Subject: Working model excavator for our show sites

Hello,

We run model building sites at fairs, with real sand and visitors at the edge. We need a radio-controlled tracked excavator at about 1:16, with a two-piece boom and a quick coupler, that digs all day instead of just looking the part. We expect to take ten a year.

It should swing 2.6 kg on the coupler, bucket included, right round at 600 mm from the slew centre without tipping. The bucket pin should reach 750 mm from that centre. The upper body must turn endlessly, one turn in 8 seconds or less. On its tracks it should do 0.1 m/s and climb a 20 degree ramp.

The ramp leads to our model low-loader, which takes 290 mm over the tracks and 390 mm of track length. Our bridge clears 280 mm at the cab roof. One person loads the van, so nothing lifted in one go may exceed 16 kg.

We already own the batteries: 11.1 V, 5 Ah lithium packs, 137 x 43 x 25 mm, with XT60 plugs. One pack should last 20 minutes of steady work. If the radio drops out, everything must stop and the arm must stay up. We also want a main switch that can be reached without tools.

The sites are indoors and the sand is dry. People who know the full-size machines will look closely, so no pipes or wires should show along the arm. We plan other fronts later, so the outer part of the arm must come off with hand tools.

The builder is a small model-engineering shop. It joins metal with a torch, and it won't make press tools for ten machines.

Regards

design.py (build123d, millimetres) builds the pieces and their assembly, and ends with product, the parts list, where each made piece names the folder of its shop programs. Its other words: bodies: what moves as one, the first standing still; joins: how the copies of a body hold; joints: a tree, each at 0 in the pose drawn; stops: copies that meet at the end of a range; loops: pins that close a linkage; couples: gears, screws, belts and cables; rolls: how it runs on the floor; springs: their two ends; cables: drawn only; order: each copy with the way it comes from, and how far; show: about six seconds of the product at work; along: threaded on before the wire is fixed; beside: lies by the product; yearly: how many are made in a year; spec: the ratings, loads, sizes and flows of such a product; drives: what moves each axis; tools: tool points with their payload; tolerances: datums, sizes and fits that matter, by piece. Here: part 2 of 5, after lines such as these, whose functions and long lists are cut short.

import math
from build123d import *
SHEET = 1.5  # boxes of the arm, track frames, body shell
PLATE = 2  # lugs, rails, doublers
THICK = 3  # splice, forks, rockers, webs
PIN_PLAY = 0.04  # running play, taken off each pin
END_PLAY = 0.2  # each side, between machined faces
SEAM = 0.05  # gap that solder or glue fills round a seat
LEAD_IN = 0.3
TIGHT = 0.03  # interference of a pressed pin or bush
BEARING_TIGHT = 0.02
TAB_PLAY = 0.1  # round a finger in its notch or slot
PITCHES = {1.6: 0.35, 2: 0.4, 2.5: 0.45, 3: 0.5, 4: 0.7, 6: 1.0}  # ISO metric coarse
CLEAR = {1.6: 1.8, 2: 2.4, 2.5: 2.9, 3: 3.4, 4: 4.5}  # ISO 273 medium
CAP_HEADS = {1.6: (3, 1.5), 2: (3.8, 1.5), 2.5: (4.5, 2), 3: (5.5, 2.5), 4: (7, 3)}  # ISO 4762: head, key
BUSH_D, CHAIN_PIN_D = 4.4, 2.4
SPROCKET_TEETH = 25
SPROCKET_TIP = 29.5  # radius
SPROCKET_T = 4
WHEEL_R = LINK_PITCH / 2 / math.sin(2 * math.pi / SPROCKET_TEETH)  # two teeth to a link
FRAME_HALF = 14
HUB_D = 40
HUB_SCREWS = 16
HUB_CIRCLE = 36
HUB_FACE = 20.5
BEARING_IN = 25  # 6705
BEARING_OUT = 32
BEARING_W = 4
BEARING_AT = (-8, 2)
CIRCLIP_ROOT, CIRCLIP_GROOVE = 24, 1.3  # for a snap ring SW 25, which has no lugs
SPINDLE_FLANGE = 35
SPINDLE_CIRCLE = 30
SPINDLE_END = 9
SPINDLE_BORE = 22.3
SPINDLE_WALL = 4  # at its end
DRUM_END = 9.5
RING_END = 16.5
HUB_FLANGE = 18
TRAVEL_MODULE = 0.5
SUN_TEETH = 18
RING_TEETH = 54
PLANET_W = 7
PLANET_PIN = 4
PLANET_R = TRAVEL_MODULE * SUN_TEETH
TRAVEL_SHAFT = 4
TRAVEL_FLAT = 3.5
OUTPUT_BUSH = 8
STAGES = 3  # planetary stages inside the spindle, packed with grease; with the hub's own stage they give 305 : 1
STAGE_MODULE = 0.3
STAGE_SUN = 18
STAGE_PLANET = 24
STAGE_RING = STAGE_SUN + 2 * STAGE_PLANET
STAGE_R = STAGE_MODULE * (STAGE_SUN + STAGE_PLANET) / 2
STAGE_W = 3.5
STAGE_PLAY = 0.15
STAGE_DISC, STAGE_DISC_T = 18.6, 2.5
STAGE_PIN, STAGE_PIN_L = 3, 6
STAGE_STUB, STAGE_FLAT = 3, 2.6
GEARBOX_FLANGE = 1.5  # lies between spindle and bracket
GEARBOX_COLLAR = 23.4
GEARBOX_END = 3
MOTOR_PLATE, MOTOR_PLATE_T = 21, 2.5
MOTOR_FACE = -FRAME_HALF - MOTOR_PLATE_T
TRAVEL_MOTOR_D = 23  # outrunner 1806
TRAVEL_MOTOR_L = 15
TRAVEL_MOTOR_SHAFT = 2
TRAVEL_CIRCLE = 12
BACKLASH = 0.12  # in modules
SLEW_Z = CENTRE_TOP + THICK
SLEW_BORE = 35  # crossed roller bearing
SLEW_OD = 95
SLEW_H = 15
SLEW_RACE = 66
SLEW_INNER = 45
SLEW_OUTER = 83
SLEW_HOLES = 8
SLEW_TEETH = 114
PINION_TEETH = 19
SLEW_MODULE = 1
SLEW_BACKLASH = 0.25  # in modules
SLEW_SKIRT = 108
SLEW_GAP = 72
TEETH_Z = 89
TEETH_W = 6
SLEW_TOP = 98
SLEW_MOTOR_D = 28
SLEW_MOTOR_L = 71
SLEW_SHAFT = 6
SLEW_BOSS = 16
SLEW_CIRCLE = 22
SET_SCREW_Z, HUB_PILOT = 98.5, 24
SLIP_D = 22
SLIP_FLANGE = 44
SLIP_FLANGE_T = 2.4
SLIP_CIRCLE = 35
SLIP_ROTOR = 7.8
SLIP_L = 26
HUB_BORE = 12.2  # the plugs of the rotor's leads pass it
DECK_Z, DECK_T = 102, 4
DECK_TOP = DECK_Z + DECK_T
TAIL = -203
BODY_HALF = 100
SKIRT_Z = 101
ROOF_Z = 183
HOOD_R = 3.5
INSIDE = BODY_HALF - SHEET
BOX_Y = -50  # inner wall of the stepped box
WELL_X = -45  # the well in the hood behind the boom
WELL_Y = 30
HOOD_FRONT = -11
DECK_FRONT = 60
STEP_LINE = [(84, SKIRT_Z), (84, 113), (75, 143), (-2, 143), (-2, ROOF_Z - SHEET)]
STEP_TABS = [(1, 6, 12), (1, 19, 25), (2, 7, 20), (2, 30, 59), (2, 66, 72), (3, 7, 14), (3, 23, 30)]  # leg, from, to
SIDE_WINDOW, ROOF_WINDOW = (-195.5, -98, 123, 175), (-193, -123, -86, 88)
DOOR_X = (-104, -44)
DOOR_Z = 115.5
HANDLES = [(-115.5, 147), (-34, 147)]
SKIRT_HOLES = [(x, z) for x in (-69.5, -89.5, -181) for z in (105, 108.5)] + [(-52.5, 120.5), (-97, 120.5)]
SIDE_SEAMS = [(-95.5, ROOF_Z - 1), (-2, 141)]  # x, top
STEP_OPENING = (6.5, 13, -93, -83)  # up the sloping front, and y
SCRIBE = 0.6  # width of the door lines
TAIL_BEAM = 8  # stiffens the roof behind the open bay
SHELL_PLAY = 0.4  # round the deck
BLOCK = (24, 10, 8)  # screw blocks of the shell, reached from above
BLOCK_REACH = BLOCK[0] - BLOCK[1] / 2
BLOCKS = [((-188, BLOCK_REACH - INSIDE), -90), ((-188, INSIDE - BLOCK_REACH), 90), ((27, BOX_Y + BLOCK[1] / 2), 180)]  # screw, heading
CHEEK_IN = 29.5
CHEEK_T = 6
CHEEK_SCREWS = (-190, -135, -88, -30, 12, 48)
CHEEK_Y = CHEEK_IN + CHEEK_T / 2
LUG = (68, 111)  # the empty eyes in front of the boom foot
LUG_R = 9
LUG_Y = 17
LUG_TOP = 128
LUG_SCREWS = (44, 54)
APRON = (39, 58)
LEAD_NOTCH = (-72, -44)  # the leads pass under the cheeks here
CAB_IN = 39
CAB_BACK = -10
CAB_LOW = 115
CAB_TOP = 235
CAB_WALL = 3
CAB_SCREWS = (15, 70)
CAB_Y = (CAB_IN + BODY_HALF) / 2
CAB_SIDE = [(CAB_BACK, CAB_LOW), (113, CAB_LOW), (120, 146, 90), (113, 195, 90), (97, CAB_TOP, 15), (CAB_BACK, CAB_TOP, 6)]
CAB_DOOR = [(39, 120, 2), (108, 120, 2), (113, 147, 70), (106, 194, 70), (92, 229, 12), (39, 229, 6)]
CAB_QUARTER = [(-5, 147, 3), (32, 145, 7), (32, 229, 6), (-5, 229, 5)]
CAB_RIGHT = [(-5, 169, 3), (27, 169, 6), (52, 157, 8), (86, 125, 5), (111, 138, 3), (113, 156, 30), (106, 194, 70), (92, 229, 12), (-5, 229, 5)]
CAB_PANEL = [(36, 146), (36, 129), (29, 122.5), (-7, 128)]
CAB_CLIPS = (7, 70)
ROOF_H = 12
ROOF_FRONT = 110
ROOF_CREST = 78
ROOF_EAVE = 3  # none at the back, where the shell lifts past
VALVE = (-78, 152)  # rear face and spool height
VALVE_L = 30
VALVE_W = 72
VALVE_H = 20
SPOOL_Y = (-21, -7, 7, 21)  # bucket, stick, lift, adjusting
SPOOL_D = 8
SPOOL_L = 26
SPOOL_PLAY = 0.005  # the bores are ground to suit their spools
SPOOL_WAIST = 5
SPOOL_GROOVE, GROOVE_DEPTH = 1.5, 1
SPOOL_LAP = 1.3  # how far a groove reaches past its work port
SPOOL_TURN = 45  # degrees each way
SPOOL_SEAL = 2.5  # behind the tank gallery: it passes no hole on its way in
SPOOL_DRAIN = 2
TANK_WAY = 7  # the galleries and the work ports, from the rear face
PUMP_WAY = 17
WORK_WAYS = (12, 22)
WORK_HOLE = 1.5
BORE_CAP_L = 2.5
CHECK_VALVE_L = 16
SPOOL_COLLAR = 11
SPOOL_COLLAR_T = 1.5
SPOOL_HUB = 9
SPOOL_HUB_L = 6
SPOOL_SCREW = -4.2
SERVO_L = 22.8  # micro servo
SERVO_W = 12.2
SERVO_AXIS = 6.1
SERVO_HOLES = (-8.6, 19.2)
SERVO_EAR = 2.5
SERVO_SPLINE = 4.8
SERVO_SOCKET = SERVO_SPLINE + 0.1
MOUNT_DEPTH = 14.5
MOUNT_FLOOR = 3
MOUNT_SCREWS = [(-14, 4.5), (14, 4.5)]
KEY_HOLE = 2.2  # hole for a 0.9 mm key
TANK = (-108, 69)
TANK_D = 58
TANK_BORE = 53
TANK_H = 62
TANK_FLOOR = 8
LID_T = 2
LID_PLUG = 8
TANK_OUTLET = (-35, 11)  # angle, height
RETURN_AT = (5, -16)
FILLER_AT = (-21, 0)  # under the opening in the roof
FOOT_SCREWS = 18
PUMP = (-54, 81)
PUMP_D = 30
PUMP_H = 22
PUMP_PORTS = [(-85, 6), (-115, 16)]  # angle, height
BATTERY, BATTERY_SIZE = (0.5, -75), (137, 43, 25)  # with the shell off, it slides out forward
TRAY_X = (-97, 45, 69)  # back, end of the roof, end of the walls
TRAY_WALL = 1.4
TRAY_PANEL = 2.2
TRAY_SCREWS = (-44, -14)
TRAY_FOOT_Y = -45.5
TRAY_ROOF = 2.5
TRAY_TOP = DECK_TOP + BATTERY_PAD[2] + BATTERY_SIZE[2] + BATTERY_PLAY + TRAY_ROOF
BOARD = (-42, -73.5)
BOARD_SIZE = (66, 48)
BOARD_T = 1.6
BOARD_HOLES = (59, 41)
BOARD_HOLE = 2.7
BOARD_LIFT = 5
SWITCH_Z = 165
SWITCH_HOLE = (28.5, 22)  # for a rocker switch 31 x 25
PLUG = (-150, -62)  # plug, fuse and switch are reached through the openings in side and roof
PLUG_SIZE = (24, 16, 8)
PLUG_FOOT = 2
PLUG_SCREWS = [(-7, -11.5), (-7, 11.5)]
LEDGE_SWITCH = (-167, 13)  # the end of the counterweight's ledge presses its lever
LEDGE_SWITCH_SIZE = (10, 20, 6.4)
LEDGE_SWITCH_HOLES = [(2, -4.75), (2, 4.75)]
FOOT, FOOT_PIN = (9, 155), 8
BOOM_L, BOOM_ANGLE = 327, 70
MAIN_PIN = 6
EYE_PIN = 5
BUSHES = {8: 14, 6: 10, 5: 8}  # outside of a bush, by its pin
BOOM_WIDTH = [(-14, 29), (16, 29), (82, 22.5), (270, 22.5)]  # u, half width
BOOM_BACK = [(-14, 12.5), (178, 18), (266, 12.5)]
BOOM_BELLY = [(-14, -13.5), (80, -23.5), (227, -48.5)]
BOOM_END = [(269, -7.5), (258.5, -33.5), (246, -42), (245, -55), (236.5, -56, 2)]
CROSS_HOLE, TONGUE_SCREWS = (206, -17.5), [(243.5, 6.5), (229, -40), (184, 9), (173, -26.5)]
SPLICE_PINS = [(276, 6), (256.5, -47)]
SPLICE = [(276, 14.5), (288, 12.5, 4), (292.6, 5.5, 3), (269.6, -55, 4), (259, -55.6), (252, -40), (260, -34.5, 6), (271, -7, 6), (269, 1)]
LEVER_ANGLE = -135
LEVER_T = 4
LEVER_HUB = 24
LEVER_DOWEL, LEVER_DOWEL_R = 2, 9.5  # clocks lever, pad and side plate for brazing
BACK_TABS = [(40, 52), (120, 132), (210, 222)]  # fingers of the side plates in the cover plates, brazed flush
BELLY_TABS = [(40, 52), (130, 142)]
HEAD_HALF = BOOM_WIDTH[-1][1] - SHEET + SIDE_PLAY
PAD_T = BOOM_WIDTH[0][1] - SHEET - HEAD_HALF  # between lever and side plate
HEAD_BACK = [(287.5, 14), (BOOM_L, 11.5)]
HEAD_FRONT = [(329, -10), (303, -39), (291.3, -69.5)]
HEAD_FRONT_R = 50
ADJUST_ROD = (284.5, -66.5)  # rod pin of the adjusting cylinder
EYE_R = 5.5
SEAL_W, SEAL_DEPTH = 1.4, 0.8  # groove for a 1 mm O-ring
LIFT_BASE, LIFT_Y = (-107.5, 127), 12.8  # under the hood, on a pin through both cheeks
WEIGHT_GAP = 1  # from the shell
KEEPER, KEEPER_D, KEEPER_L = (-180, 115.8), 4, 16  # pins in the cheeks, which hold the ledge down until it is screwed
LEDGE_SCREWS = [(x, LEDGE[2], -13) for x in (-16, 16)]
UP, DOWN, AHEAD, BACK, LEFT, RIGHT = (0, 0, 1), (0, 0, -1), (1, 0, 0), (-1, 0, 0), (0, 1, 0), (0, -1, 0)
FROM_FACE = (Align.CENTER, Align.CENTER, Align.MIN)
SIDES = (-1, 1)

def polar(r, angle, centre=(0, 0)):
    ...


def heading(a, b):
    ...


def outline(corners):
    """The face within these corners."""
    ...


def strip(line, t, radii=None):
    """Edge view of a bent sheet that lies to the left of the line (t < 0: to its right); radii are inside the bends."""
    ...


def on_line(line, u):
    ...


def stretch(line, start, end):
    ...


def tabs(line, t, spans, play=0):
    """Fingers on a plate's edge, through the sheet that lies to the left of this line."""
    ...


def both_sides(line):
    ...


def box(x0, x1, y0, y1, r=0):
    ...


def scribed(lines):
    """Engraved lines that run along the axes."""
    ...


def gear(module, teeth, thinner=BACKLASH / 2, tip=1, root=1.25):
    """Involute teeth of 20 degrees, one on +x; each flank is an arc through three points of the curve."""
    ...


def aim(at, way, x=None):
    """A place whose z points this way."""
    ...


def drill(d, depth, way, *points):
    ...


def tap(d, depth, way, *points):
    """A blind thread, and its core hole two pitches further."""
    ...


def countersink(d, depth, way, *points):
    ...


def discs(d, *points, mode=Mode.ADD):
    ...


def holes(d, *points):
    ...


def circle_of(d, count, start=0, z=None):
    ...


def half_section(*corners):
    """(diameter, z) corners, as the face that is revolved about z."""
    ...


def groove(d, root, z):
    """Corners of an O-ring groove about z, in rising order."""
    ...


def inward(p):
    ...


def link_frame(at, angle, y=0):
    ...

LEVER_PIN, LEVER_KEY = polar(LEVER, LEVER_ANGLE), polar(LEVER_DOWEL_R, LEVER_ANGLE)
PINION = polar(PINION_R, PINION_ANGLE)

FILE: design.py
def make_spindle():
    shoulder, clip, back, floor = BEARING_AT[0], BEARING_AT[1] + BEARING_W + 0.1, GEARBOX_FLANGE - FRAME_HALF, SPINDLE_END - SPINDLE_WALL
    with BuildPart() as spindle:
        revolve(half_section((SPINDLE_BORE + 2 * LEAD_IN, back), (SPINDLE_FLANGE, back), (SPINDLE_FLANGE, shoulder - 1),
                             (BEARING_IN + 2, shoulder - 1), (BEARING_IN + 2, shoulder), (BEARING_IN, shoulder),
                             (BEARING_IN, clip), (CIRCLIP_ROOT, clip), (CIRCLIP_ROOT, clip + CIRCLIP_GROOVE), (BEARING_IN, clip + CIRCLIP_GROOVE),
                             (BEARING_IN, SPINDLE_END - LEAD_IN), (BEARING_IN - 2 * LEAD_IN, SPINDLE_END), (OUTPUT_BUSH - TIGHT, SPINDLE_END),
                             (OUTPUT_BUSH - TIGHT, floor), (SPINDLE_BORE, floor), (SPINDLE_BORE, back + LEAD_IN)), Axis.Z)
        drill(2.5, shoulder - 1 - back, UP, *circle_of(SPINDLE_CIRCLE, 4, 45, back))
        drill(PLANET_PIN - TIGHT, SPINDLE_WALL, DOWN, *circle_of(2 * PLANET_R, 3, 0, SPINDLE_END))
    return spindle.part


def tooth_gap(flank=10.5):
    seat = BUSH_D / 2 + 0.2
    apex = (WHEEL_R - seat / math.sin(math.radians(20)), 0)
    return outline([(*apex, seat), polar(flank, -20, apex), polar(flank, 20, apex)])


def make_sprocket(toothed=True):
    low, rib = BEARING_AT[0], (BEARING_AT[0] + BEARING_W, BEARING_AT[1])
    bore = BEARING_OUT - BEARING_TIGHT
    with BuildPart() as sprocket:
        revolve(half_section((BEARING_OUT + 2 * LEAD_IN, low), (HUB_D, low), (HUB_D, DRUM_END), (BEARING_OUT + 2 * LEAD_IN, DRUM_END),
                             (bore, DRUM_END - LEAD_IN), (bore, rib[1]),
                             (BEARING_OUT - 1.6, rib[1]), (BEARING_OUT - 1.6, rib[0]), (bore, rib[0]), (bore, low + LEAD_IN)), Axis.Z)
        with BuildSketch():
            Circle(SPROCKET_TIP)
            holes(HUB_D - 1, (0, 0))
            if toothed:
                with PolarLocations(0, SPROCKET_TEETH):
                    add(tooth_gap(), mode=Mode.SUBTRACT)
        extrude(amount=SPROCKET_T / 2, both=True)
        tap(1.6, 4.5, DOWN, *circle_of(HUB_CIRCLE, HUB_SCREWS, 0, DRUM_END))
    return sprocket.part


def ring_teeth(module=TRAVEL_MODULE, teeth=RING_TEETH):
    return Rot(0, 0, 180 / teeth) * gear(module, teeth, -BACKLASH, 1.25, 0.8)


def make_ring_gear(toothed=True):
    bore, spigot = TRAVEL_MODULE * (RING_TEETH - 1.6), BEARING_OUT - BEARING_TIGHT - PIN_PLAY
    with BuildPart() as ring:
        revolve(half_section((bore - 0.4, DRUM_END - 1.5), (spigot - 2 * LEAD_IN, DRUM_END - 1.5), (spigot, DRUM_END - 1.5 + LEAD_IN),
                             (spigot, DRUM_END), (HUB_D, DRUM_END), (HUB_D, RING_END), (bore - 0.4, RING_END)), Axis.Z)
        if toothed:
            extrude(ring_teeth(), RING_END, dir=UP, mode=Mode.SUBTRACT)
        drill(CLEAR[1.6], RING_END - DRUM_END, DOWN, *circle_of(HUB_CIRCLE, HUB_SCREWS, 0, RING_END))
    return ring.part


def make_planet(module=TRAVEL_MODULE, teeth=SUN_TEETH, width=PLANET_W, bore=PLANET_PIN + SEAM):
    with BuildPart() as planet:
        extrude(gear(module, teeth), width, dir=UP)
        drill(bore, width, UP, (0, 0, 0))
    return planet.part


def flatted(d, across):
    with BuildSketch() as face:
        Circle(d / 2)
        add(box(across - d / 2, d, -d, d), mode=Mode.SUBTRACT)
    return face.sketch.face()


def make_sun(module=TRAVEL_MODULE, teeth=SUN_TEETH, width=PLANET_W, shaft=TRAVEL_SHAFT, across=TRAVEL_FLAT):
    with BuildPart() as sun:
        extrude(gear(module, teeth), width, dir=UP)
        extrude(flatted(shaft, across), width, dir=UP, mode=Mode.SUBTRACT)
    return sun.part


def make_stage_planet():
    return make_planet(STAGE_MODULE, STAGE_PLANET, STAGE_W, STAGE_PIN + SEAM)


def make_stage_sun():
    return make_sun(STAGE_MODULE, STAGE_SUN, STAGE_W, STAGE_STUB, STAGE_FLAT)


def make_motor_pinion():
    return make_planet(STAGE_MODULE, STAGE_SUN, STAGE_W, TRAVEL_MOTOR_SHAFT)


STAGE_AT = [STAGE_PLAY - FRAME_HALF + k * (STAGE_W + STAGE_DISC_T + 2 * STAGE_PLAY) for k in range(STAGES)]  # w of the planets
DISC_AT = [w + STAGE_W + STAGE_PLAY + STAGE_DISC_T for w in STAGE_AT]  # w of each carrier's outer face
PLANET_W0 = SPINDLE_END + 0.3
STAGE_SHAFT = (STAGE_STUB, STAGE_FLAT, STAGE_PLAY, STAGE_W)  # diameter, across the flat, the flat's start and end
OUTPUT_SHAFT = (TRAVEL_SHAFT, TRAVEL_FLAT, PLANET_W0 - DISC_AT[-1], PLANET_W0 + PLANET_W - 0.3 - DISC_AT[-1])


def make_planet_carrier(shaft):
    """A disc for three pins, and the shaft of the next sun."""
    d, across, start, end = shaft[0] - PIN_PLAY, shaft[1] - PIN_PLAY, *shaft[2:]
    with BuildPart() as carrier:
        revolve(half_section((0, -STAGE_DISC_T), (STAGE_DISC, -STAGE_DISC_T), (STAGE_DISC, 0), (d, 0), (d, end - LEAD_IN), (d - 2 * LEAD_IN, end),
                             (0, end)), Axis.Z)
        with BuildSketch(Plane.XY.offset(start)):
            add(box(across - d / 2, d, -d, d))
        extrude(amount=end, mode=Mode.SUBTRACT)
        drill(STAGE_PIN - TIGHT, STAGE_DISC_T, DOWN, *circle_of(2 * STAGE_R, 3, 0, 0))
    return carrier.part


def make_gearbox_ring(toothed=True):
    bore, seat, outside = STAGE_MODULE * (STAGE_RING - 1.6) - 0.3, MOTOR_PLATE - TIGHT, SPINDLE_BORE - PIN_PLAY
    flange = GEARBOX_FLANGE - FRAME_HALF
    with BuildPart() as ring:
        revolve(half_section((seat + 2 * LEAD_IN, MOTOR_FACE), (GEARBOX_COLLAR, MOTOR_FACE), (GEARBOX_COLLAR, -FRAME_HALF),
                             (SPINDLE_FLANGE, -FRAME_HALF), (SPINDLE_FLANGE, flange), (outside, flange), (outside, GEARBOX_END), (bore, GEARBOX_END),
                             (bore, -FRAME_HALF), (seat, -FRAME_HALF), (seat, MOTOR_FACE + LEAD_IN)), Axis.Z)
        if toothed:
            extrude(ring_teeth(STAGE_MODULE, STAGE_RING), FRAME_HALF + 1, dir=UP, both=True, mode=Mode.SUBTRACT)
        drill(CLEAR[2.5], GEARBOX_FLANGE, DOWN, *circle_of(SPINDLE_CIRCLE, 4, 45, flange))
    return ring.part


def make_motor_plate():
    with BuildPart() as plate:
        Cylinder(MOTOR_PLATE / 2, MOTOR_PLATE_T, align=FROM_FACE)
        drill(STAGE_MODULE * (STAGE_SUN + 2) + 0.5, MOTOR_PLATE_T, UP, (0, 0, 0))
        countersink(2, MOTOR_PLATE_T, DOWN, *circle_of(TRAVEL_CIRCLE, 2, 90, MOTOR_PLATE_T))
    return plate.part


def make_hub_cover():
    crown = HUB_CIRCLE - CAP_HEADS[1.6][0] - 0.6
    with BuildPart() as cover:
        revolve(half_section((0, RING_END), (HUB_D, RING_END), (HUB_D, HUB_FLANGE), (crown, HUB_FLANGE), (crown, HUB_FACE - 0.5),
                             (crown - 1, HUB_FACE), (0, HUB_FACE)), Axis.Z)
        drill(CLEAR[1.6], HUB_FLANGE - RING_END, DOWN, *circle_of(HUB_CIRCLE, HUB_SCREWS, 0, HUB_FLANGE))
    return cover.part


def make_travel_motor():
    with BuildPart() as stator:
        revolve(half_section((TRAVEL_MOTOR_SHAFT + 0.1, 0), (TRAVEL_MOTOR_D, 0), (TRAVEL_MOTOR_D, -4), (18, -4), (18, -12.5),
                             (TRAVEL_MOTOR_SHAFT + 0.1, -12.5)), Axis.Z)
        drill(2, 3.5, DOWN, *circle_of(TRAVEL_CIRCLE, 2, 90, 0))
    return stator.part


def make_travel_motor_rotor():
    end, knurl = MOTOR_PLATE_T + STAGE_W, TRAVEL_MOTOR_SHAFT + TIGHT
    with BuildPart() as rotor:
        revolve(half_section((0, -TRAVEL_MOTOR_L), (TRAVEL_MOTOR_D - 2, -TRAVEL_MOTOR_L), (TRAVEL_MOTOR_D, 1 - TRAVEL_MOTOR_L), (TRAVEL_MOTOR_D, -4.5),
                             (18.6, -4.5), (18.6, -12.7), (TRAVEL_MOTOR_SHAFT, -12.7), (TRAVEL_MOTOR_SHAFT, MOTOR_PLATE_T), (knurl, MOTOR_PLATE_T),
                             (knurl, end - 0.2), (knurl - 0.4, end), (0, end)), Axis.Z)
    return rotor.part


def make_slew_motor():
    d, length, gearbox = SLEW_MOTOR_D, SLEW_MOTOR_L, 33
    with BuildPart() as motor:
        revolve(half_section((0, -length), (d - 2, -length), (d - 0.3, 1 - length), (d - 0.3, -gearbox), (d, -gearbox), (d, 0), (SLEW_BOSS, 0),
                             (SLEW_BOSS, 2), (SLEW_SHAFT + 0.1, 2), (SLEW_SHAFT + 0.1, -8), (0, -8)), Axis.Z)
        drill(3, 5, DOWN, *circle_of(SLEW_CIRCLE, 4, 45, 0))
    return motor.part


def make_motor_shaft(d, across, length, cut):
    with BuildPart() as shaft:
        revolve(half_section((0, -7.9), (d, -7.9), (d, length - LEAD_IN), (d - 2 * LEAD_IN, length), (0, length)), Axis.Z)
        with BuildSketch(Plane.XY.offset(length)):
            add(box(across - d / 2, d, -d, d))
        extrude(amount=-cut, mode=Mode.SUBTRACT)
    return shaft.part


# Slew


def make_slew_outer_race():
    d, h = SLEW_RACE + 0.5, SLEW_H / 2
    with BuildPart() as ring:
        revolve(half_section((d, 0), (SLEW_OD - 1.5, 0), (SLEW_OD, 0.75), (SLEW_OD, SLEW_H - 0.75), (SLEW_OD - 1.5, SLEW_H), (d, SLEW_H),
                             (d, h + 4.24), (d + 8.48, h), (d, h - 4.24)), Axis.Z)
        drill(CLEAR[4], SLEW_H, UP, *circle_of(SLEW_OUTER, SLEW_HOLES, 0, 0))
        drill(8, 4.4, DOWN, *circle_of(SLEW_OUTER, SLEW_HOLES, 0, SLEW_H))
    return ring.part


def make_slew_inner_race():
    d, h = SLEW_RACE - 0.5, SLEW_H / 2
    with BuildPart() as ring:
        revolve(half_section((SLEW_BORE + 1.5, 0), (d, 0), (d, h - 4.24), (SLEW_RACE, h - 4.24), (SLEW_RACE + 8.48, h), (SLEW_RACE, h + 4.24),
                             (d, h + 4.24), (d, SLEW_H), (SLEW_BORE + 1.5, SLEW_H), (SLEW_BORE, SLEW_H - 0.75), (SLEW_BORE, 0.75)), Axis.Z)
        drill(4, SLEW_H, UP, *circle_of(SLEW_INNER, SLEW_HOLES, 22.5, 0))
    return ring.part


def make_slew_ring():
    low, seat = SLEW_Z + 0.5, SLEW_Z + SLEW_H
    with BuildPart() as ring:
        extrude(Pos(0, 0, TEETH_Z) * gear(SLEW_MODULE, SLEW_TEETH, SLEW_BACKLASH / 2), TEETH_W, dir=UP)
        revolve(half_section((0, low), (SLEW_SKIRT, low), (SLEW_SKIRT, SLEW_TOP), (0, SLEW_TOP)), Axis.Z)
        revolve(half_section((0, low), (SLEW_OD + 1, low), (SLEW_OD + 0.02, low + 0.5), (SLEW_OD + 0.02, seat), (SLEW_GAP, seat),
                             (SLEW_GAP, SLEW_TOP), (0, SLEW_TOP)), Axis.Z, mode=Mode.SUBTRACT)
        drill(4, SLEW_TOP - seat, DOWN, *circle_of(SLEW_OUTER, SLEW_HOLES, 0, SLEW_TOP))
    return ring.part


def make_slew_hub():
    low, seat, pilot, top, seat_d = SLEW_Z + 1, SLEW_Z + SLEW_H, SLEW_BORE - PIN_PLAY, DECK_Z + 1.5, HUB_BORE
    with BuildPart() as hub:
        revolve(half_section((seat_d + 1.2, low), (pilot - 1, low), (pilot, low + 0.5), (pilot, seat), (58, seat), (58, DECK_Z),
                             (HUB_PILOT - 0.2, DECK_Z), (HUB_PILOT - 0.2, top), (20, top), (20, low + 5), (seat_d, low + 5),
                             (seat_d, low + 0.8)), Axis.Z)
        drill(CLEAR[4], DECK_Z - seat, DOWN, *circle_of(SLEW_INNER, SLEW_HOLES, 22.5, DECK_Z))
    return hub.part


def make_slew_pinion():
    low, top = TEETH_Z - 0.5, DECK_Z - 0.5
    with BuildPart() as pinion:
        extrude(Pos(0, 0, low) * gear(SLEW_MODULE, PINION_TEETH, SLEW_BACKLASH / 2), TEETH_W + 1, dir=UP)
        revolve(half_section((0, low), (14, low), (14, top), (0, top)), Axis.Z)
        drill(SLEW_SHAFT, top - low, DOWN, (0, 0, top))
        drill(3, 7, AHEAD, (0, 0, SET_SCREW_Z))
    return pinion.part


def make_slip_ring_stator():
    with BuildPart() as stator:
        revolve(half_section((0, -SLIP_L), (SLIP_D, -SLIP_L), (SLIP_D, -SLIP_FLANGE_T), (SLIP_FLANGE, -SLIP_FLANGE_T), (SLIP_FLANGE, 0),
                             (SLIP_ROTOR + 0.2, 0), (SLIP_ROTOR + 0.2, -16), (0, -16)), Axis.Z)
        drill(CLEAR[3], SLIP_FLANGE_T, DOWN, *circle_of(SLIP_CIRCLE, 3, 0, 0))
    return stator.part


def make_slip_ring_rotor():
    with BuildPart() as rotor:
        revolve(half_section((0, -15.8), (SLIP_ROTOR, -15.8), (SLIP_ROTOR, 10.5), (SLIP_ROTOR - 1, 11), (0, 11)), Axis.Z)
    return rotor.part


# Upper body

DECK_SUNK_3 = ([(x, s * CHEEK_Y) for s in SIDES for x in CHEEK_SCREWS] + [(x, s * LUG_Y) for s in SIDES for x in LUG_SCREWS]
               + [(TANK[0] + s * FOOT_SCREWS / 2, TANK[1]) for s in SIDES] + [(PUMP[0] + s * FOOT_SCREWS / 2, PUMP[1]) for s in SIDES]
               + [polar(SLEW_CIRCLE / 2, 45 + 90 * k, PINION) for k in range(4)])
CAB_WING = 100


def make_deck():
    with BuildPart() as deck:
        with BuildSketch(Plane.XY.offset(DECK_Z)):
            front, edge, box_side = STEP_LINE[0][0] - SHEET - SHELL_PLAY, INSIDE - SHELL_PLAY, BOX_Y - SHEET - SHELL_PLAY
            add(outline([(TAIL, -edge), (front, -edge), (front, box_side), (DECK_FRONT, box_side, 2), (DECK_FRONT, CAB_IN + 2.5, 2),
                         (CAB_WING, CAB_IN + 2.5), (CAB_WING, edge), (TAIL, edge)]))
            holes(HUB_PILOT, (0, 0))
            holes(SLEW_BOSS + 0.1, PINION)
            holes(3, *[(x, CAB_Y) for x in CAB_SCREWS], *[(x, TRAY_FOOT_Y) for x in TRAY_SCREWS], *[at for at, _ in BLOCKS])
            holes(2.5, *[(PLUG[0] + x, PLUG[1] + y) for x, y in PLUG_SCREWS])
            holes(2, *[(LEDGE_SWITCH[0] + x, LEDGE_SWITCH[1] + y) for x, y in LEDGE_SWITCH_HOLES])
        extrude(amount=DECK_T)
        countersink(3, DECK_T, UP, *[(*p, DECK_Z) for p in DECK_SUNK_3])
        countersink(4, DECK_T, UP, *[(TAIL - WEIGHT_GAP - z, x, DECK_Z) for x, _, z in LEDGE_SCREWS])
        countersink(4, DECK_T, DOWN, *circle_of(SLEW_INNER, SLEW_HOLES, 22.5, DECK_TOP))
    return deck.part


VALVE_LOW = VALVE[1] - VALVE_H / 2


def make_cheek():
    with BuildPart() as cheek:
        with BuildSketch(Plane.XZ):
            add(outline([(TAIL, DECK_TOP), (LUG[0], DECK_TOP), polar(LUG_R, 55, LUG), (APRON[1], LUG_TOP), (33, 141, 6), polar(14.5, 25, FOOT),
                         polar(14.5, 165, FOOT), (-9, 132, 3), (VALVE[0] + VALVE_L + 4, 132, 3),
                         (VALVE[0] + VALVE_L, VALVE_LOW), (VALVE[0], VALVE_LOW), (VALVE[0] - 5, LIFT_BASE[1] + 9, 3),
                         (LIFT_BASE[0] - 6, LIFT_BASE[1] + 9, 8), (LIFT_BASE[0] - 18, 120, 6), (TAIL, 120)]))
            discs(29, FOOT)
            discs(2 * LUG_R, LUG)
            add(box(DECK_FRONT - 5, DECK_FRONT + 0.5, DECK_Z, DECK_TOP), mode=Mode.SUBTRACT)
            holes(FOOT_PIN, FOOT, LIFT_BASE)
            holes(KEEPER_D - TIGHT, KEEPER)
            holes(EYE_PIN, LUG)
            add(box(*LEAD_NOTCH, DECK_Z - 3, DECK_TOP + 9, 3), mode=Mode.SUBTRACT)
        extrude(amount=CHEEK_T / 2, both=True)
        tap(3, 5, UP, *[(x, 0, DECK_TOP) for x in CHEEK_SCREWS])
        tap(3, 7, DOWN, (VALVE[0] + WORK_WAYS[0], 0, VALVE_LOW))
    return cheek.part


def make_deck_lug():
    with BuildPart() as lug:
        with BuildSketch(Plane.XZ):
            add(outline([(APRON[0], DECK_TOP), (LUG[0], DECK_TOP), polar(LUG_R, 55, LUG), (APRON[1], LUG_TOP), (APRON[0], LUG_TOP)]))
            discs(2 * LUG_R, LUG)
            add(box(DECK_FRONT - 5, DECK_FRONT + 0.5, DECK_Z, DECK_TOP), mode=Mode.SUBTRACT)
            holes(EYE_PIN, LUG)
        extrude(amount=CHEEK_T / 2, both=True)
        tap(3, 5, UP, *[(x, 0, DECK_TOP) for x in LUG_SCREWS])
        tap(2.5, 5, DOWN, (sum(APRON) / 2, 0, LUG_TOP))
    return lug.part


def make_apron():
    with BuildPart() as apron:
        with BuildSketch():
            add(box(*APRON, 0.3 - CHEEK_IN, CHEEK_IN - 0.3, 1))
            holes(CLEAR[2.5], *[(sum(APRON) / 2, s * LUG_Y) for s in SIDES])
        extrude(amount=PLATE)
    return apron.part


def step_tabs(play=0):
    """The fingers by which the step cover sits in its two side plates."""
    return [strip([polar(d, heading(*STEP_LINE[leg:leg + 2]), STEP_LINE[leg]) for d in (start - play, end + play)], SHEET)
            for leg, start, end in STEP_TABS]


def make_step_cover():
    with BuildPart() as cover:
        with BuildSketch(Plane.XZ):
            add(strip(STEP_LINE, SHEET))
        extrude(amount=(BOX_Y - SHEET + INSIDE) / 2, both=True)
        with BuildSketch(Plane.XZ):
            add(step_tabs())
        extrude(amount=(BOX_Y + BODY_HALF) / 2, both=True)
        with BuildSketch(Plane(link_frame(STEP_LINE[1], heading(*STEP_LINE[1:3]), (BODY_HALF - BOX_Y) / 2))):
            add(box(*STEP_OPENING, 0.5))
        extrude(amount=SHEET, mode=Mode.SUBTRACT)
    return cover.part


SIDE_LINES = [[(TAIL + 1, DOOR_Z), (STEP_LINE[1][0] - 2, DOOR_Z)]] + [[(x, DOOR_Z), (x, top)] for x, top in SIDE_SEAMS]


def make_side_panel(engraved=True):
    with BuildPart() as panel:
        with BuildSketch(Plane.XZ):
            add(outline([(TAIL, SKIRT_Z), *STEP_LINE[:-1], (STEP_LINE[-1][0], ROOF_Z), (TAIL, ROOF_Z)]))
            add(box(*SIDE_WINDOW, 1.5), mode=Mode.SUBTRACT)
            add(step_tabs(0.1), mode=Mode.SUBTRACT)
        extrude(amount=SHEET / 2, both=True)
        if engraved:
            with BuildSketch(Plane.XZ.offset(SHEET / 2)):
                add(scribed(SIDE_LINES))
            extrude(amount=-SCRIBE / 2, mode=Mode.SUBTRACT)
    return panel.part


def make_box_wall():
    with BuildPart() as wall:
        with BuildSketch(Plane.XZ):
            add(outline([(-6, DECK_TOP), (DECK_FRONT + 2.5, DECK_TOP), (DECK_FRONT + 2.5, SKIRT_Z), *STEP_LINE, (-16, ROOF_Z - SHEET),
                         (-6, ROOF_Z - SHEET - 10)]))
            add(step_tabs(0.1), mode=Mode.SUBTRACT)
        extrude(amount=SHEET / 2, both=True)
    return wall.part


def make_well_wall():
    with BuildPart() as wall:
        with BuildSketch(Plane.XZ):
            add(box(WELL_X, HOOD_FRONT, 143, ROOF_Z - SHEET))
        extrude(amount=SHEET / 2, both=True)
    return wall.part


DOOR_LINES = ([[(x, DOOR_Z), (x, ROOF_Z - HOOD_R - SHEET - 0.5)] for x in DOOR_X] + [[(TAIL + 1, DOOR_Z), (HOOD_FRONT - 1, DOOR_Z)]]
              + [[(x + a * 6, z + b * 3.5) for a, b in ((-1, -1), (1, -1), (1, 1), (-1, 1), (-1, -1))] for x, z in HANDLES])


def make_hood(engraved=True):
    with BuildPart() as hood:
        with BuildSketch(Plane.YZ.offset(TAIL)):
            add(strip([(-INSIDE, ROOF_Z - SHEET), (INSIDE, ROOF_Z - SHEET), (INSIDE, SKIRT_Z)], SHEET, [HOOD_R]))
        extrude(amount=STEP_LINE[-1][0] - TAIL)
        with BuildSketch():
            add(outline([(0, BOX_Y), (WELL_X, BOX_Y, 1.5), (WELL_X, WELL_Y, 1.5), (HOOD_FRONT, WELL_Y), (HOOD_FRONT, BODY_HALF), (0, BODY_HALF)]))
            add(box(*ROOF_WINDOW, 1.5))
        extrude(amount=ROOF_Z, mode=Mode.SUBTRACT)
        drill(SHEET, SHEET, RIGHT, *[(x, BODY_HALF, z) for x, z in SKIRT_HOLES])
        if engraved:
            with BuildSketch(Plane.XZ.offset(-BODY_HALF)):
                add(scribed(DOOR_LINES))
            extrude(amount=SCRIBE / 2, mode=Mode.SUBTRACT)
    return hood.part


def make_tail_beam():
    top = ROOF_Z - SHEET
    with BuildPart() as beam:
        with BuildSketch(Plane.YZ):
            add(outline([(-INSIDE, top - TAIL_BEAM), (INSIDE, top - TAIL_BEAM), (INSIDE, top, HOOD_R), (-INSIDE, top)]))
        extrude(amount=SHEET)
    return beam.part


def make_shell_block():
    with BuildPart() as block:
        with BuildSketch():
            add(box(BLOCK_REACH - BLOCK[0], BLOCK_REACH, -BLOCK[1] / 2, BLOCK[1] / 2))
            holes(CLEAR[3], (0, 0))
        extrude(amount=BLOCK[2])
    return block.part


def make_cab_plinth():
    with BuildPart() as plinth:
        with BuildSketch(Plane.XZ.offset(-CAB_Y)):
            add(outline([(CAB_BACK, SKIRT_Z), (105, SKIRT_Z, 2), CAB_SIDE[1], (CAB_BACK, CAB_LOW)]))
        extrude(amount=BODY_HALF - CAB_Y, both=True)
        with BuildSketch():
            add(box(CAB_BACK, CAB_WING + 0.4, CAB_IN + 2.1, INSIDE + 0.3))
            add(box(CAB_BACK, DECK_FRONT + 2.5, CAB_IN, INSIDE))
        extrude(amount=DECK_TOP, mode=Mode.SUBTRACT)
        drill(CLEAR[3], CAB_LOW - DECK_TOP, DOWN, *[(x, CAB_Y, CAB_LOW) for x in CAB_SCREWS])
    return plinth.part


def make_cab():
    half = BODY_HALF - CAB_Y
    room = [(CAB_BACK + CAB_WALL, CAB_LOW + CAB_WALL), (110.5, CAB_LOW + CAB_WALL), (117, 146, 87), (110, 194.5, 87), (95, CAB_TOP - CAB_WALL, 12),
            (CAB_BACK + CAB_WALL, CAB_TOP - CAB_WALL, 3)]
    with BuildPart() as cab:
        with BuildSketch(Plane.XZ):
            add(outline(CAB_SIDE))
        extrude(amount=half, both=True)
        with BuildSketch(Plane.XZ):
            add(outline(room))
        extrude(amount=half - CAB_WALL, both=True, mode=Mode.SUBTRACT)
        with BuildSketch(Plane.XZ):
            add([outline(CAB_DOOR), outline(CAB_QUARTER)])
        extrude(amount=-half, mode=Mode.SUBTRACT)
        with BuildSketch(Plane.XZ):
            add(outline(CAB_RIGHT))
        extrude(amount=half, mode=Mode.SUBTRACT)
        with BuildSketch(Plane.YZ.offset(90)):  # windscreen, with a bar across
            add([box(4.5 - half, half - 4.5, 127, 158, 4), box(4.5 - half, half - 4.5, 161, 227, 4)])
        extrude(amount=35, mode=Mode.SUBTRACT)
        with BuildSketch(Plane.YZ.offset(CAB_BACK)):
            add(box(5 - half, half - 5, 190, 227, 4))
        extrude(amount=CAB_WALL, mode=Mode.SUBTRACT)
        with BuildSketch(Plane.XZ.offset(-half)):
            add(strip(CAB_PANEL, 0.8, [3, 6]))
        extrude(amount=0.5, mode=Mode.SUBTRACT)
        with BuildSketch(Plane.XZ.offset(-half)):
            add([box(x - 2, x + 2, CAB_TOP - 4.5, CAB_TOP - 1, 0.8) for x in CAB_CLIPS])
        extrude(amount=-1.2)
        with BuildSketch(Plane.XY.offset(CAB_TOP)):  # hatch under the roof
            add(box(4, 78, 8 - half, half - 8, 4))
        extrude(amount=-CAB_WALL, mode=Mode.SUBTRACT)
        countersink(3, CAB_WALL, DOWN, *[(x, 0, CAB_LOW + CAB_WALL) for x in CAB_SCREWS])
    return cab.part


def make_cab_roof():
    half = BODY_HALF - CAB_Y + ROOF_EAVE
    with BuildPart() as roof:
        with BuildSketch():
            add(box(CAB_BACK, ROOF_FRONT, -half, half))
        extrude(amount=PLATE)
        with BuildSketch(Plane.XY.offset(PLATE)):
            add(box(CAB_BACK, ROOF_FRONT, -half, half))
        with BuildSketch(Plane.XY.offset(ROOF_H - 1)):
            add(box(CAB_BACK + 3, ROOF_CREST, 6 - half, half - 6))
        loft(ruled=True)
        with BuildSketch():  # hollow
            add(box(4, ROOF_CREST - 2, 11 - half, half - 11, 4))
        extrude(amount=ROOF_H - 1 - THICK, mode=Mode.SUBTRACT)
    return roof.part


# Oil supply and electrics, under the hood


# The lift's work ports lie underneath, the others on top: x, y, side
WORK_HOLES = [(x, y, -1 if y == SPOOL_Y[2] else 1) for y in SPOOL_Y for x in WORK_WAYS]


def make_valve_block():
    with BuildPart() as block:
        with Locations((VALVE_L / 2, 0, 0)):
            Box(VALVE_L, VALVE_W, VALVE_H)
        drill(SPOOL_D, VALVE_L, AHEAD, *[(0, y, 0) for y in SPOOL_Y])
        with Locations(*[aim((0, y, 0), AHEAD) for y in SPOOL_Y]):  # lead-in for the O-rings
            Cone(SPOOL_D / 2 + 0.5, 0, SPOOL_D / 2 + 0.5, align=FROM_FACE, mode=Mode.SUBTRACT)
        drill(4 - PITCHES[4], VALVE_W, LEFT, *[(x, -VALVE_W / 2, 0) for x in (TANK_WAY, PUMP_WAY)])
        for s in SIDES:
            drill(4, 5, (0, -s, 0), *[(x, s * VALVE_W / 2, 0) for x in (TANK_WAY, PUMP_WAY)])
        for x, y, s in WORK_HOLES:
            tap(3, 3.3, (0, 0, -s), (x, y, s * VALVE_H / 2))
            drill(WORK_HOLE, VALVE_H / 2, (0, 0, -s), (x, y, s * VALVE_H / 2))
        drill(CLEAR[3], VALVE_H, DOWN, *[(WORK_WAYS[0], s * CHEEK_Y, VALVE_H / 2) for s in SIDES])
        tap(2.5, 5.6, AHEAD, *[(0, *p) for p in MOUNT_SCREWS])
    return block.part


# From a waist or the drained front end to a work port, by the angle of each opposed pair
GROOVES = {0: [(WORK_WAYS[0] - SPOOL_LAP, PUMP_WAY), (WORK_WAYS[1] - SPOOL_LAP, SPOOL_L + SPOOL_GROOVE)],
           90: [(TANK_WAY, WORK_WAYS[0] + SPOOL_LAP), (PUMP_WAY, WORK_WAYS[1] + SPOOL_LAP)]}


def make_spool():
    """Two waists carry pump and tank oil past. Each groove has its like opposite, so the oil presses the spool to no side."""
    d = SPOOL_D - SPOOL_PLAY
    waist = lambda z: [(d, z - 1.5), (SPOOL_WAIST, z - 1.5), (SPOOL_WAIST, z + 1.5), (d, z + 1.5)]
    screw = (*polar(SPOOL_HUB / 2, 180 - SPOOL_TURN), SPOOL_SCREW)
    with BuildPart() as spool:
        revolve(half_section((0, 3.3 - SPOOL_HUB_L), (SERVO_SOCKET, 3.3 - SPOOL_HUB_L), (SERVO_SOCKET, -SPOOL_HUB_L), (SPOOL_HUB, -SPOOL_HUB_L),
                             (SPOOL_HUB, -SPOOL_COLLAR_T), (SPOOL_COLLAR, -SPOOL_COLLAR_T), (SPOOL_COLLAR, -0.1), (d, -0.1),
                             *groove(d, SPOOL_D - 2 * SEAL_DEPTH, SPOOL_SEAL), *waist(TANK_WAY), *waist(PUMP_WAY),
                             (d, SPOOL_L - 0.6), (d - 2 * LEAD_IN, SPOOL_L), (0, SPOOL_L)), Axis.Z)
        for angle, spans in GROOVES.items():
            for turn in (angle, angle + 180):
                with BuildSketch(Plane(Rot(0, 0, turn) * aim((SPOOL_D / 2, 0, 0), BACK))):
                    for start, end in spans:
                        with Locations(((start + end) / 2, 0)):
                            SlotOverall(end - start, SPOOL_GROOVE)
                extrude(amount=GROOVE_DEPTH, mode=Mode.SUBTRACT)
        drill(SPOOL_DRAIN, SPOOL_L - TANK_WAY + 1, DOWN, (0, 0, SPOOL_L))
        drill(WORK_HOLE, SPOOL_D, AHEAD, (-SPOOL_D / 2, 0, TANK_WAY))
        drill(2, SPOOL_HUB / 2, inward(screw), screw)
    return spool.part


def make_bore_cap():
    d = SPOOL_D + TIGHT
    with BuildPart() as cap:
        revolve(half_section((0, -BORE_CAP_L), (d - 0.8, -BORE_CAP_L), (d, 0.4 - BORE_CAP_L), (d, 0), (d - 1.5, 0), (d - 1.5, 0.75 - BORE_CAP_L),
                             (0, 0.75 - BORE_CAP_L)), Axis.Z)
    return cap.part


def make_check_valve():
    with BuildPart() as valve:
        with BuildSketch():
            RegularPolygon(3.5, 6, major_radius=False)
        extrude(amount=CHECK_VALVE_L)
        Cylinder(2, 4, align=(Align.CENTER, Align.CENTER, Align.MAX))
        drill(4, 4, DOWN, (0, 0, CHECK_VALVE_L))
        drill(2.2, CHECK_VALVE_L + 4, DOWN, (0, 0, CHECK_VALVE_L))
    return valve.part


def make_servo_mount():
    half, low, high = CHEEK_IN - 0.3, SERVO_HOLES[0] - 3.4, SERVO_HOLES[1] + 3.4
    with BuildPart() as mount:
        with BuildSketch(Plane.XZ):
            add(box(-MOUNT_DEPTH, 0, low, high))
            add(box(-MOUNT_DEPTH, -MOUNT_FLOOR, -SERVO_AXIS - 0.3, SERVO_L - SERVO_AXIS + 0.3), mode=Mode.SUBTRACT)
        extrude(amount=half, both=True)
        drill(SPOOL_HUB + 0.5, MOUNT_FLOOR, BACK, *[(0, y, 0) for y in SPOOL_Y])
        drill(SPOOL_COLLAR + 0.5, SPOOL_COLLAR_T + END_PLAY, BACK, *[(0, y, 0) for y in SPOOL_Y])
        drill(CLEAR[2.5], MOUNT_FLOOR, BACK, *[(0, *p) for p in MOUNT_SCREWS])
        tap(2, 4.5, AHEAD, *[(-MOUNT_DEPTH, y, z) for y in SPOOL_Y for z in SERVO_HOLES])
        drill(KEY_HOLE, -low - SERVO_AXIS, UP, *[(SPOOL_SCREW, y, low) for y in SPOOL_Y])  # for the key to the spools' set screws
    return mount.part


def make_servo_case():
    middle = SERVO_AXIS - SERVO_L / 2
    with BuildPart() as case:
        with BuildSketch(Plane.XY.offset(-15.9)):
            with Locations((middle, 0)):
                RectangleRounded(SERVO_L, SERVO_W, 0.6)
        extrude(amount=22.7)
        with BuildSketch():
            with Locations((middle, 0)):
                RectangleRounded(32.3, SERVO_W, 1)
            holes(2, *[(-z, 0) for z in SERVO_HOLES])
        extrude(amount=SERVO_EAR)
        with BuildSketch(Plane.XY.offset(6.8)):
            discs(11.6, (0, 0))
            discs(5.6, (-6.6, 0))
        extrude(amount=4)
        drill(SERVO_SPLINE + 0.4, 2, DOWN, (0, 0, 10.8))
    return case.part


def make_servo_output():
    with BuildPart() as output:
        with Locations((0, 0, 8.8)):
            Cylinder(SERVO_SPLINE / 2, 5, align=FROM_FACE)
        drill(2, 4, DOWN, (0, 0, 13.8))
        with Locations((0, 0, 12.5)):
            with PolarLocations(SERVO_SPLINE / 2, 21):
                Box(0.48, 0.3, 2.6, mode=Mode.SUBTRACT)
    return output.part


LID_SCREWS = [(*p, TANK_H - 2.5) for p in circle_of(TANK_D, 3)]
OUTLET = (*polar(TANK_D / 2, TANK_OUTLET[0]), TANK_OUTLET[1])

PUMP_HOLES = [(*polar(PUMP_D / 2, angle), z) for angle, z in PUMP_PORTS]


def make_tank():
    with BuildPart() as tank:
        revolve(half_section((0, 0), (TANK_D, 0), (TANK_D, TANK_H), (TANK_BORE + 1, TANK_H), (TANK_BORE, TANK_H - 1), (TANK_BORE, TANK_FLOOR),
                             (0, TANK_FLOOR)), Axis.Z)
        tap(3, 5, UP, *[(s * FOOT_SCREWS / 2, 0, 0) for s in SIDES])
        drill(4, 4, inward(OUTLET), OUTLET)
        for p in LID_SCREWS:
            drill(CLEAR[2], 4, inward(p), p)
    return tank.part


def make_tank_lid():
    plug, low = TANK_BORE - 0.1, TANK_H - LID_PLUG
    with BuildPart() as lid:
        revolve(half_section((0, low), (plug - 1, low), (plug, low + 0.5), *groove(plug, TANK_BORE - 2 * SEAL_DEPTH, low + 2), (plug, TANK_H),
                             (TANK_D, TANK_H), (TANK_D, TANK_H + LID_T), (0, TANK_H + LID_T)), Axis.Z)
        drill(4, LID_PLUG + LID_T, UP, (*RETURN_AT, low))
        drill(6, LID_PLUG + LID_T, UP, (*FILLER_AT, low))
        for p in LID_SCREWS:
            tap(2, 7, inward(p), p)
    return lid.part


def make_filter():
    with BuildPart() as cartridge:
        revolve(half_section((2, 5), (4, 5), (4, 0), (12, 0), (12, -26), (9, -29), (0, -29), (0, -25), (8, -25), (8, -3), (2, -3)), Axis.Z)
    return cartridge.part


def make_filler_plug():
    with BuildPart() as plug:
        revolve(half_section((0, -32), (2, -32), (2, -6), (6, -6), (6, 0), (11, 0), (11, 4), (9, 5), (0, 5)), Axis.Z)
        drill(1, 11, DOWN, (2, 0, 5))
    return plug.part


def make_pump():
    with BuildPart() as pump:
        revolve(half_section((0, 0), (PUMP_D, 0), (PUMP_D, PUMP_H), (24, PUMP_H), (24, PUMP_H + 4), (28, PUMP_H + 4), (28, PUMP_H + 38),
                             (24, PUMP_H + 40), (0, PUMP_H + 40)), Axis.Z)
        drill(3, 5, UP, *[(s * FOOT_SCREWS / 2, 0, 0) for s in SIDES])
        for p in PUMP_HOLES:
            drill(4, 5, inward(p), p)
    return pump.part


BOARD_POSTS = [(BOARD[0] + a * BOARD_HOLES[0] / 2, BOARD[1] + b * BOARD_HOLES[1] / 2) for a in SIDES for b in SIDES]
TRAY_IN = BATTERY_SIZE[1] / 2 + 0.3
TRAY_OUT = TRAY_IN + TRAY_WALL


def make_battery_tray():
    y, stop = BATTERY[1], BATTERY[0] - BATTERY_SIZE[0] / 2 - 0.3
    with BuildPart() as tray:
        with BuildSketch(Plane.YZ.offset(TRAY_X[0])):
            add(box(y - TRAY_OUT, y + TRAY_OUT, DECK_TOP, TRAY_TOP))
            add(box(y - TRAY_IN, y + TRAY_IN, DECK_TOP, TRAY_TOP - TRAY_ROOF), mode=Mode.SUBTRACT)
        extrude(amount=TRAY_X[2] - TRAY_X[0])
        with BuildSketch(Plane.XY.offset(TRAY_TOP)):  # room to grip the battery
            add(box(*TRAY_X[1:], y - TRAY_IN, y + TRAY_IN))
        extrude(amount=-TRAY_ROOF, mode=Mode.SUBTRACT)
        with BuildSketch(Plane.XY.offset(TRAY_TOP)):  # the rib behind the battery
            add(box(stop - 2.5, stop, y - TRAY_IN, y + TRAY_IN))
        extrude(amount=-9)
        with BuildSketch(Plane.XY.offset(DECK_TOP)):
            add(box(TRAY_SCREWS[0] - 5, TRAY_SCREWS[1] + 5, y + TRAY_IN, TRAY_FOOT_Y + 4))
            holes(CLEAR[3], *[(x, TRAY_FOOT_Y) for x in TRAY_SCREWS])
        extrude(amount=THICK)
        with BuildSketch(Plane.YZ.offset(TRAY_X[0])):
            add(box(y - 19, y + 19, TRAY_TOP - 1, SWITCH_Z + 14.5, 1))
            with Locations((y, SWITCH_Z)):
                Rectangle(*SWITCH_HOLE, mode=Mode.SUBTRACT)
        extrude(amount=TRAY_PANEL)
        for s in SIDES:  # webs behind the switch's panel
            with BuildSketch(Plane.XZ.offset(-y - s * 18)):
                add(outline([(TRAY_X[0], TRAY_TOP), (TRAY_X[0] + 18, TRAY_TOP), (TRAY_X[0] + TRAY_PANEL, SWITCH_Z), (TRAY_X[0], SWITCH_Z)]))
            extrude(amount=1, both=True)
        with BuildSketch(Plane.XY.offset(TRAY_TOP)):
            discs(6, *BOARD_POSTS)
        extrude(amount=BOARD_LIFT)
        drill(1.7, 6.5, DOWN, *[(*p, TRAY_TOP + BOARD_LIFT) for p in BOARD_POSTS])
    return tray.part


def make_control_board():
    with BuildPart() as board:
        with BuildSketch():
            Rectangle(*BOARD_SIZE)
            with GridLocations(*BOARD_HOLES, 2, 2):
                Circle(BOARD_HOLE / 2, mode=Mode.SUBTRACT)
        extrude(amount=BOARD_T)
    return board.part


def make_switch():
    half = SWITCH_HOLE[0] / 2 - 0.1
    with BuildPart() as switch:
        Box(31, 25, 2, align=FROM_FACE)
        Box(2 * half, SWITCH_HOLE[1] - 0.2, 17, align=(Align.CENTER, Align.CENTER, Align.MAX))
        with BuildSketch(Plane.XZ):
            add(outline([(-11.5, 2), (11.5, 2), (11.5, 6.5), (0, 3.6), (-11.5, 3)]))
        extrude(amount=9, both=True)
        with Locations((0, 0, -21), (10, 0, -21)):
            Box(0.8, 6.3, 8.5)
        with BuildSketch(Plane.XZ):  # catches
            for s in SIDES:
                add(outline([(s * half, -TRAY_PANEL), (s * (half + 0.5), -TRAY_PANEL), (s * half, -10)]))
        extrude(amount=3, both=True)
    return switch.part


def make_battery_plug():
    """The socket has a foot; the battery's plug stands free ahead of it."""
    length, width, height = PLUG_SIZE
    with BuildPart() as plug:
        with Locations((0, 0, PLUG_FOOT)):
            Box(length, width, height, align=FROM_FACE)
        fillet(plug.edges().filter_by(Axis.X), 1.5)
        with BuildSketch():
            add(box(-length / 2, -2, -15, 15, 2))
            holes(CLEAR[2.5], *PLUG_SCREWS)
        extrude(amount=PLUG_FOOT)
    return plug.part


def make_ledge_switch():
    """It lies on its side, with its lever toward the tail."""
    with BuildPart() as switch:
        Box(*LEDGE_SWITCH_SIZE, align=FROM_FACE)
        with BuildSketch(Plane.XY.offset(1.4)):
            add(strip([(-4, 9), (-10, -9)], -0.4))
        extrude(amount=3.6)
        drill(CLEAR[2], LEDGE_SWITCH_SIZE[2], UP, *[(*p, 0) for p in LEDGE_SWITCH_HOLES])
    return switch.part


# Arm


def creased(width, side):
    """Plan view of a side plate whose outer face follows this half width."""
    return strip([(u, side * half) for u, half in width], -side * SHEET)


def make_boom_side(side):
    with BuildPart() as plate:
        with BuildSketch(Plane.XZ):
            add(outline([(*BOOM_BACK[0], 12), *BOOM_BACK[1:], *BOOM_END, *BOOM_BELLY[:0:-1], (*BOOM_BELLY[0], 12)]))
            add(tabs(BOOM_BACK, SHEET, BACK_TABS) + tabs(BOOM_BELLY, -SHEET, BELLY_TABS))
            holes(21, *SPLICE_PINS)
            holes(BUSHES[FOOT_PIN] + SEAM, (0, 0))
            holes(LEVER_DOWEL + SEAM, LEVER_KEY)
            holes(8, CROSS_HOLE)
            holes(CLEAR[2], *TONGUE_SCREWS)
        extrude(amount=side * -30)
        extrude(creased(BOOM_WIDTH, side), 70, both=True, mode=Mode.INTERSECT)
    return plate.part


def make_cover_plate(line, t, width, fingers, lug_fingers=(), lug_in=0, slot=None):
    """Top or belly plate of a box: it lies on the edges of the side plates, between their fingers, and is trimmed flush with them."""
    with BuildPart() as plate:
        with BuildSketch(Plane.XZ):
            add(strip(line, t, [THICK] * (len(line) - 2)))
        extrude(amount=30, both=True)
        extrude(both_sides(width), 80, both=True, mode=Mode.INTERSECT)
        with BuildPart(mode=Mode.SUBTRACT):
            with BuildSketch(Plane.XZ):
                add(tabs(line, t, fingers, TAB_PLAY))
            extrude(amount=30, both=True)
            extrude(both_sides([(u, half - SHEET - TAB_PLAY) for u, half in width]), 80, both=True, mode=Mode.SUBTRACT)
        for s in SIDES * bool(lug_fingers):
            with BuildSketch(Plane.XZ.offset(s * (lug_in + PLATE / 2))):
                add(tabs(line, t, lug_fingers, TAB_PLAY))
            extrude(amount=PLATE / 2 + SEAM, both=True, mode=Mode.SUBTRACT)
        if slot:  # hoses come out here, on the far side
            start, end = on_line(line, slot[0]), on_line(line, slot[1])
            with BuildSketch(Plane(link_frame(start, heading(start, end)))):
                add(box(0, math.dist(start, end), *slot[2:], 1.5))
            extrude(amount=SHEET, both=True, mode=Mode.SUBTRACT)
    return plate.part


def make_boom_back():
    return make_cover_plate(stretch(BOOM_BACK, 26, 243), SHEET, BOOM_WIDTH, BACK_TABS)


def make_boom_belly():
    return make_cover_plate(stretch(BOOM_BELLY, 17, 159), -SHEET, BOOM_WIDTH, BELLY_TABS)


def make_lever():
    hub = LEVER_HUB / 2
    with BuildPart() as lever:
        with BuildSketch(Plane.XZ):
            discs(2 * hub, (0, 0))
            discs(2 * EYE_R, LEVER_PIN)
            add(outline([polar(hub, LEVER_ANGLE + 82), polar(EYE_R, LEVER_ANGLE + 82, LEVER_PIN), polar(EYE_R, LEVER_ANGLE - 82, LEVER_PIN),
                         polar(hub, LEVER_ANGLE - 82)]))
            holes(BUSHES[FOOT_PIN] + SEAM, (0, 0))
            holes(EYE_PIN, LEVER_PIN)
            holes(LEVER_DOWEL + SEAM, LEVER_KEY)
        extrude(amount=LEVER_T / 2, both=True)
    return lever.part


def make_lever_pad():
    """Brazed between lever and side plate, it takes the lifting moment on its faces."""
    with BuildPart() as pad:
        Cylinder(LEVER_HUB / 2, PAD_T)
        drill(BUSHES[FOOT_PIN] + SEAM, PAD_T, UP, (0, 0, -PAD_T / 2))
        drill(LEVER_DOWEL + SEAM, PAD_T, UP, (*LEVER_KEY, -PAD_T / 2))
    return pad.part


def make_tongue():
    with BuildPart() as tongue:
        with BuildSketch(Plane.XZ):
            add(outline([(179, 14, 3), (274, 11), SPLICE_PINS[0], (259, -45), (255, -52), (228, -45.5), (166, -30.5, 3)]))
            discs(14, *SPLICE_PINS)
            holes(MAIN_PIN, *SPLICE_PINS)
            holes(8, CROSS_HOLE)
            holes(2, *TONGUE_SCREWS)
        extrude(amount=PLATE / 2, both=True)
    return tongue.part


def make_head_side():
    with BuildPart() as side:
        with BuildSketch(Plane.XZ):
            add(outline([*HEAD_BACK, HEAD_FRONT[0], (*HEAD_FRONT[1], HEAD_FRONT_R + SHEET), HEAD_FRONT[2], (283, -73.8), (270.5, -67.5, 3),
                         (261.5, -56.5)]))
            discs(23, (BOOM_L, 0))
            discs(15, ADJUST_ROD)
            holes(BUSHES[MAIN_PIN] + SEAM, (BOOM_L, 0))
            holes(EYE_PIN, ADJUST_ROD)
        extrude(amount=PLATE / 2, both=True)
    return side.part


def make_head_back():
    with BuildPart() as plate:
        with BuildSketch(Plane.XZ):
            add(strip([on_line(HEAD_BACK, u) for u in (236, 318)], SHEET))  # it laps the back plate of the base boom
        extrude(amount=HEAD_HALF, both=True)
    return plate.part


def make_head_front():
    top, knee, low = HEAD_FRONT
    with BuildPart() as plate:
        with BuildSketch(Plane.XZ):
            add(strip([polar(26, heading(knee, top), knee), knee, polar(18, heading(knee, low), knee)], SHEET, [HEAD_FRONT_R]))
        extrude(amount=HEAD_HALF, both=True)
    return plate.part


def make_splice_plate():
    with BuildPart() as plate:
        with BuildSketch(Plane.XZ):
            add(outline(SPLICE))
            discs(17.6, *SPLICE_PINS)
            holes(MAIN_PIN, *SPLICE_PINS)
        extrude(amount=THICK / 2, both=True)
    return plate.part
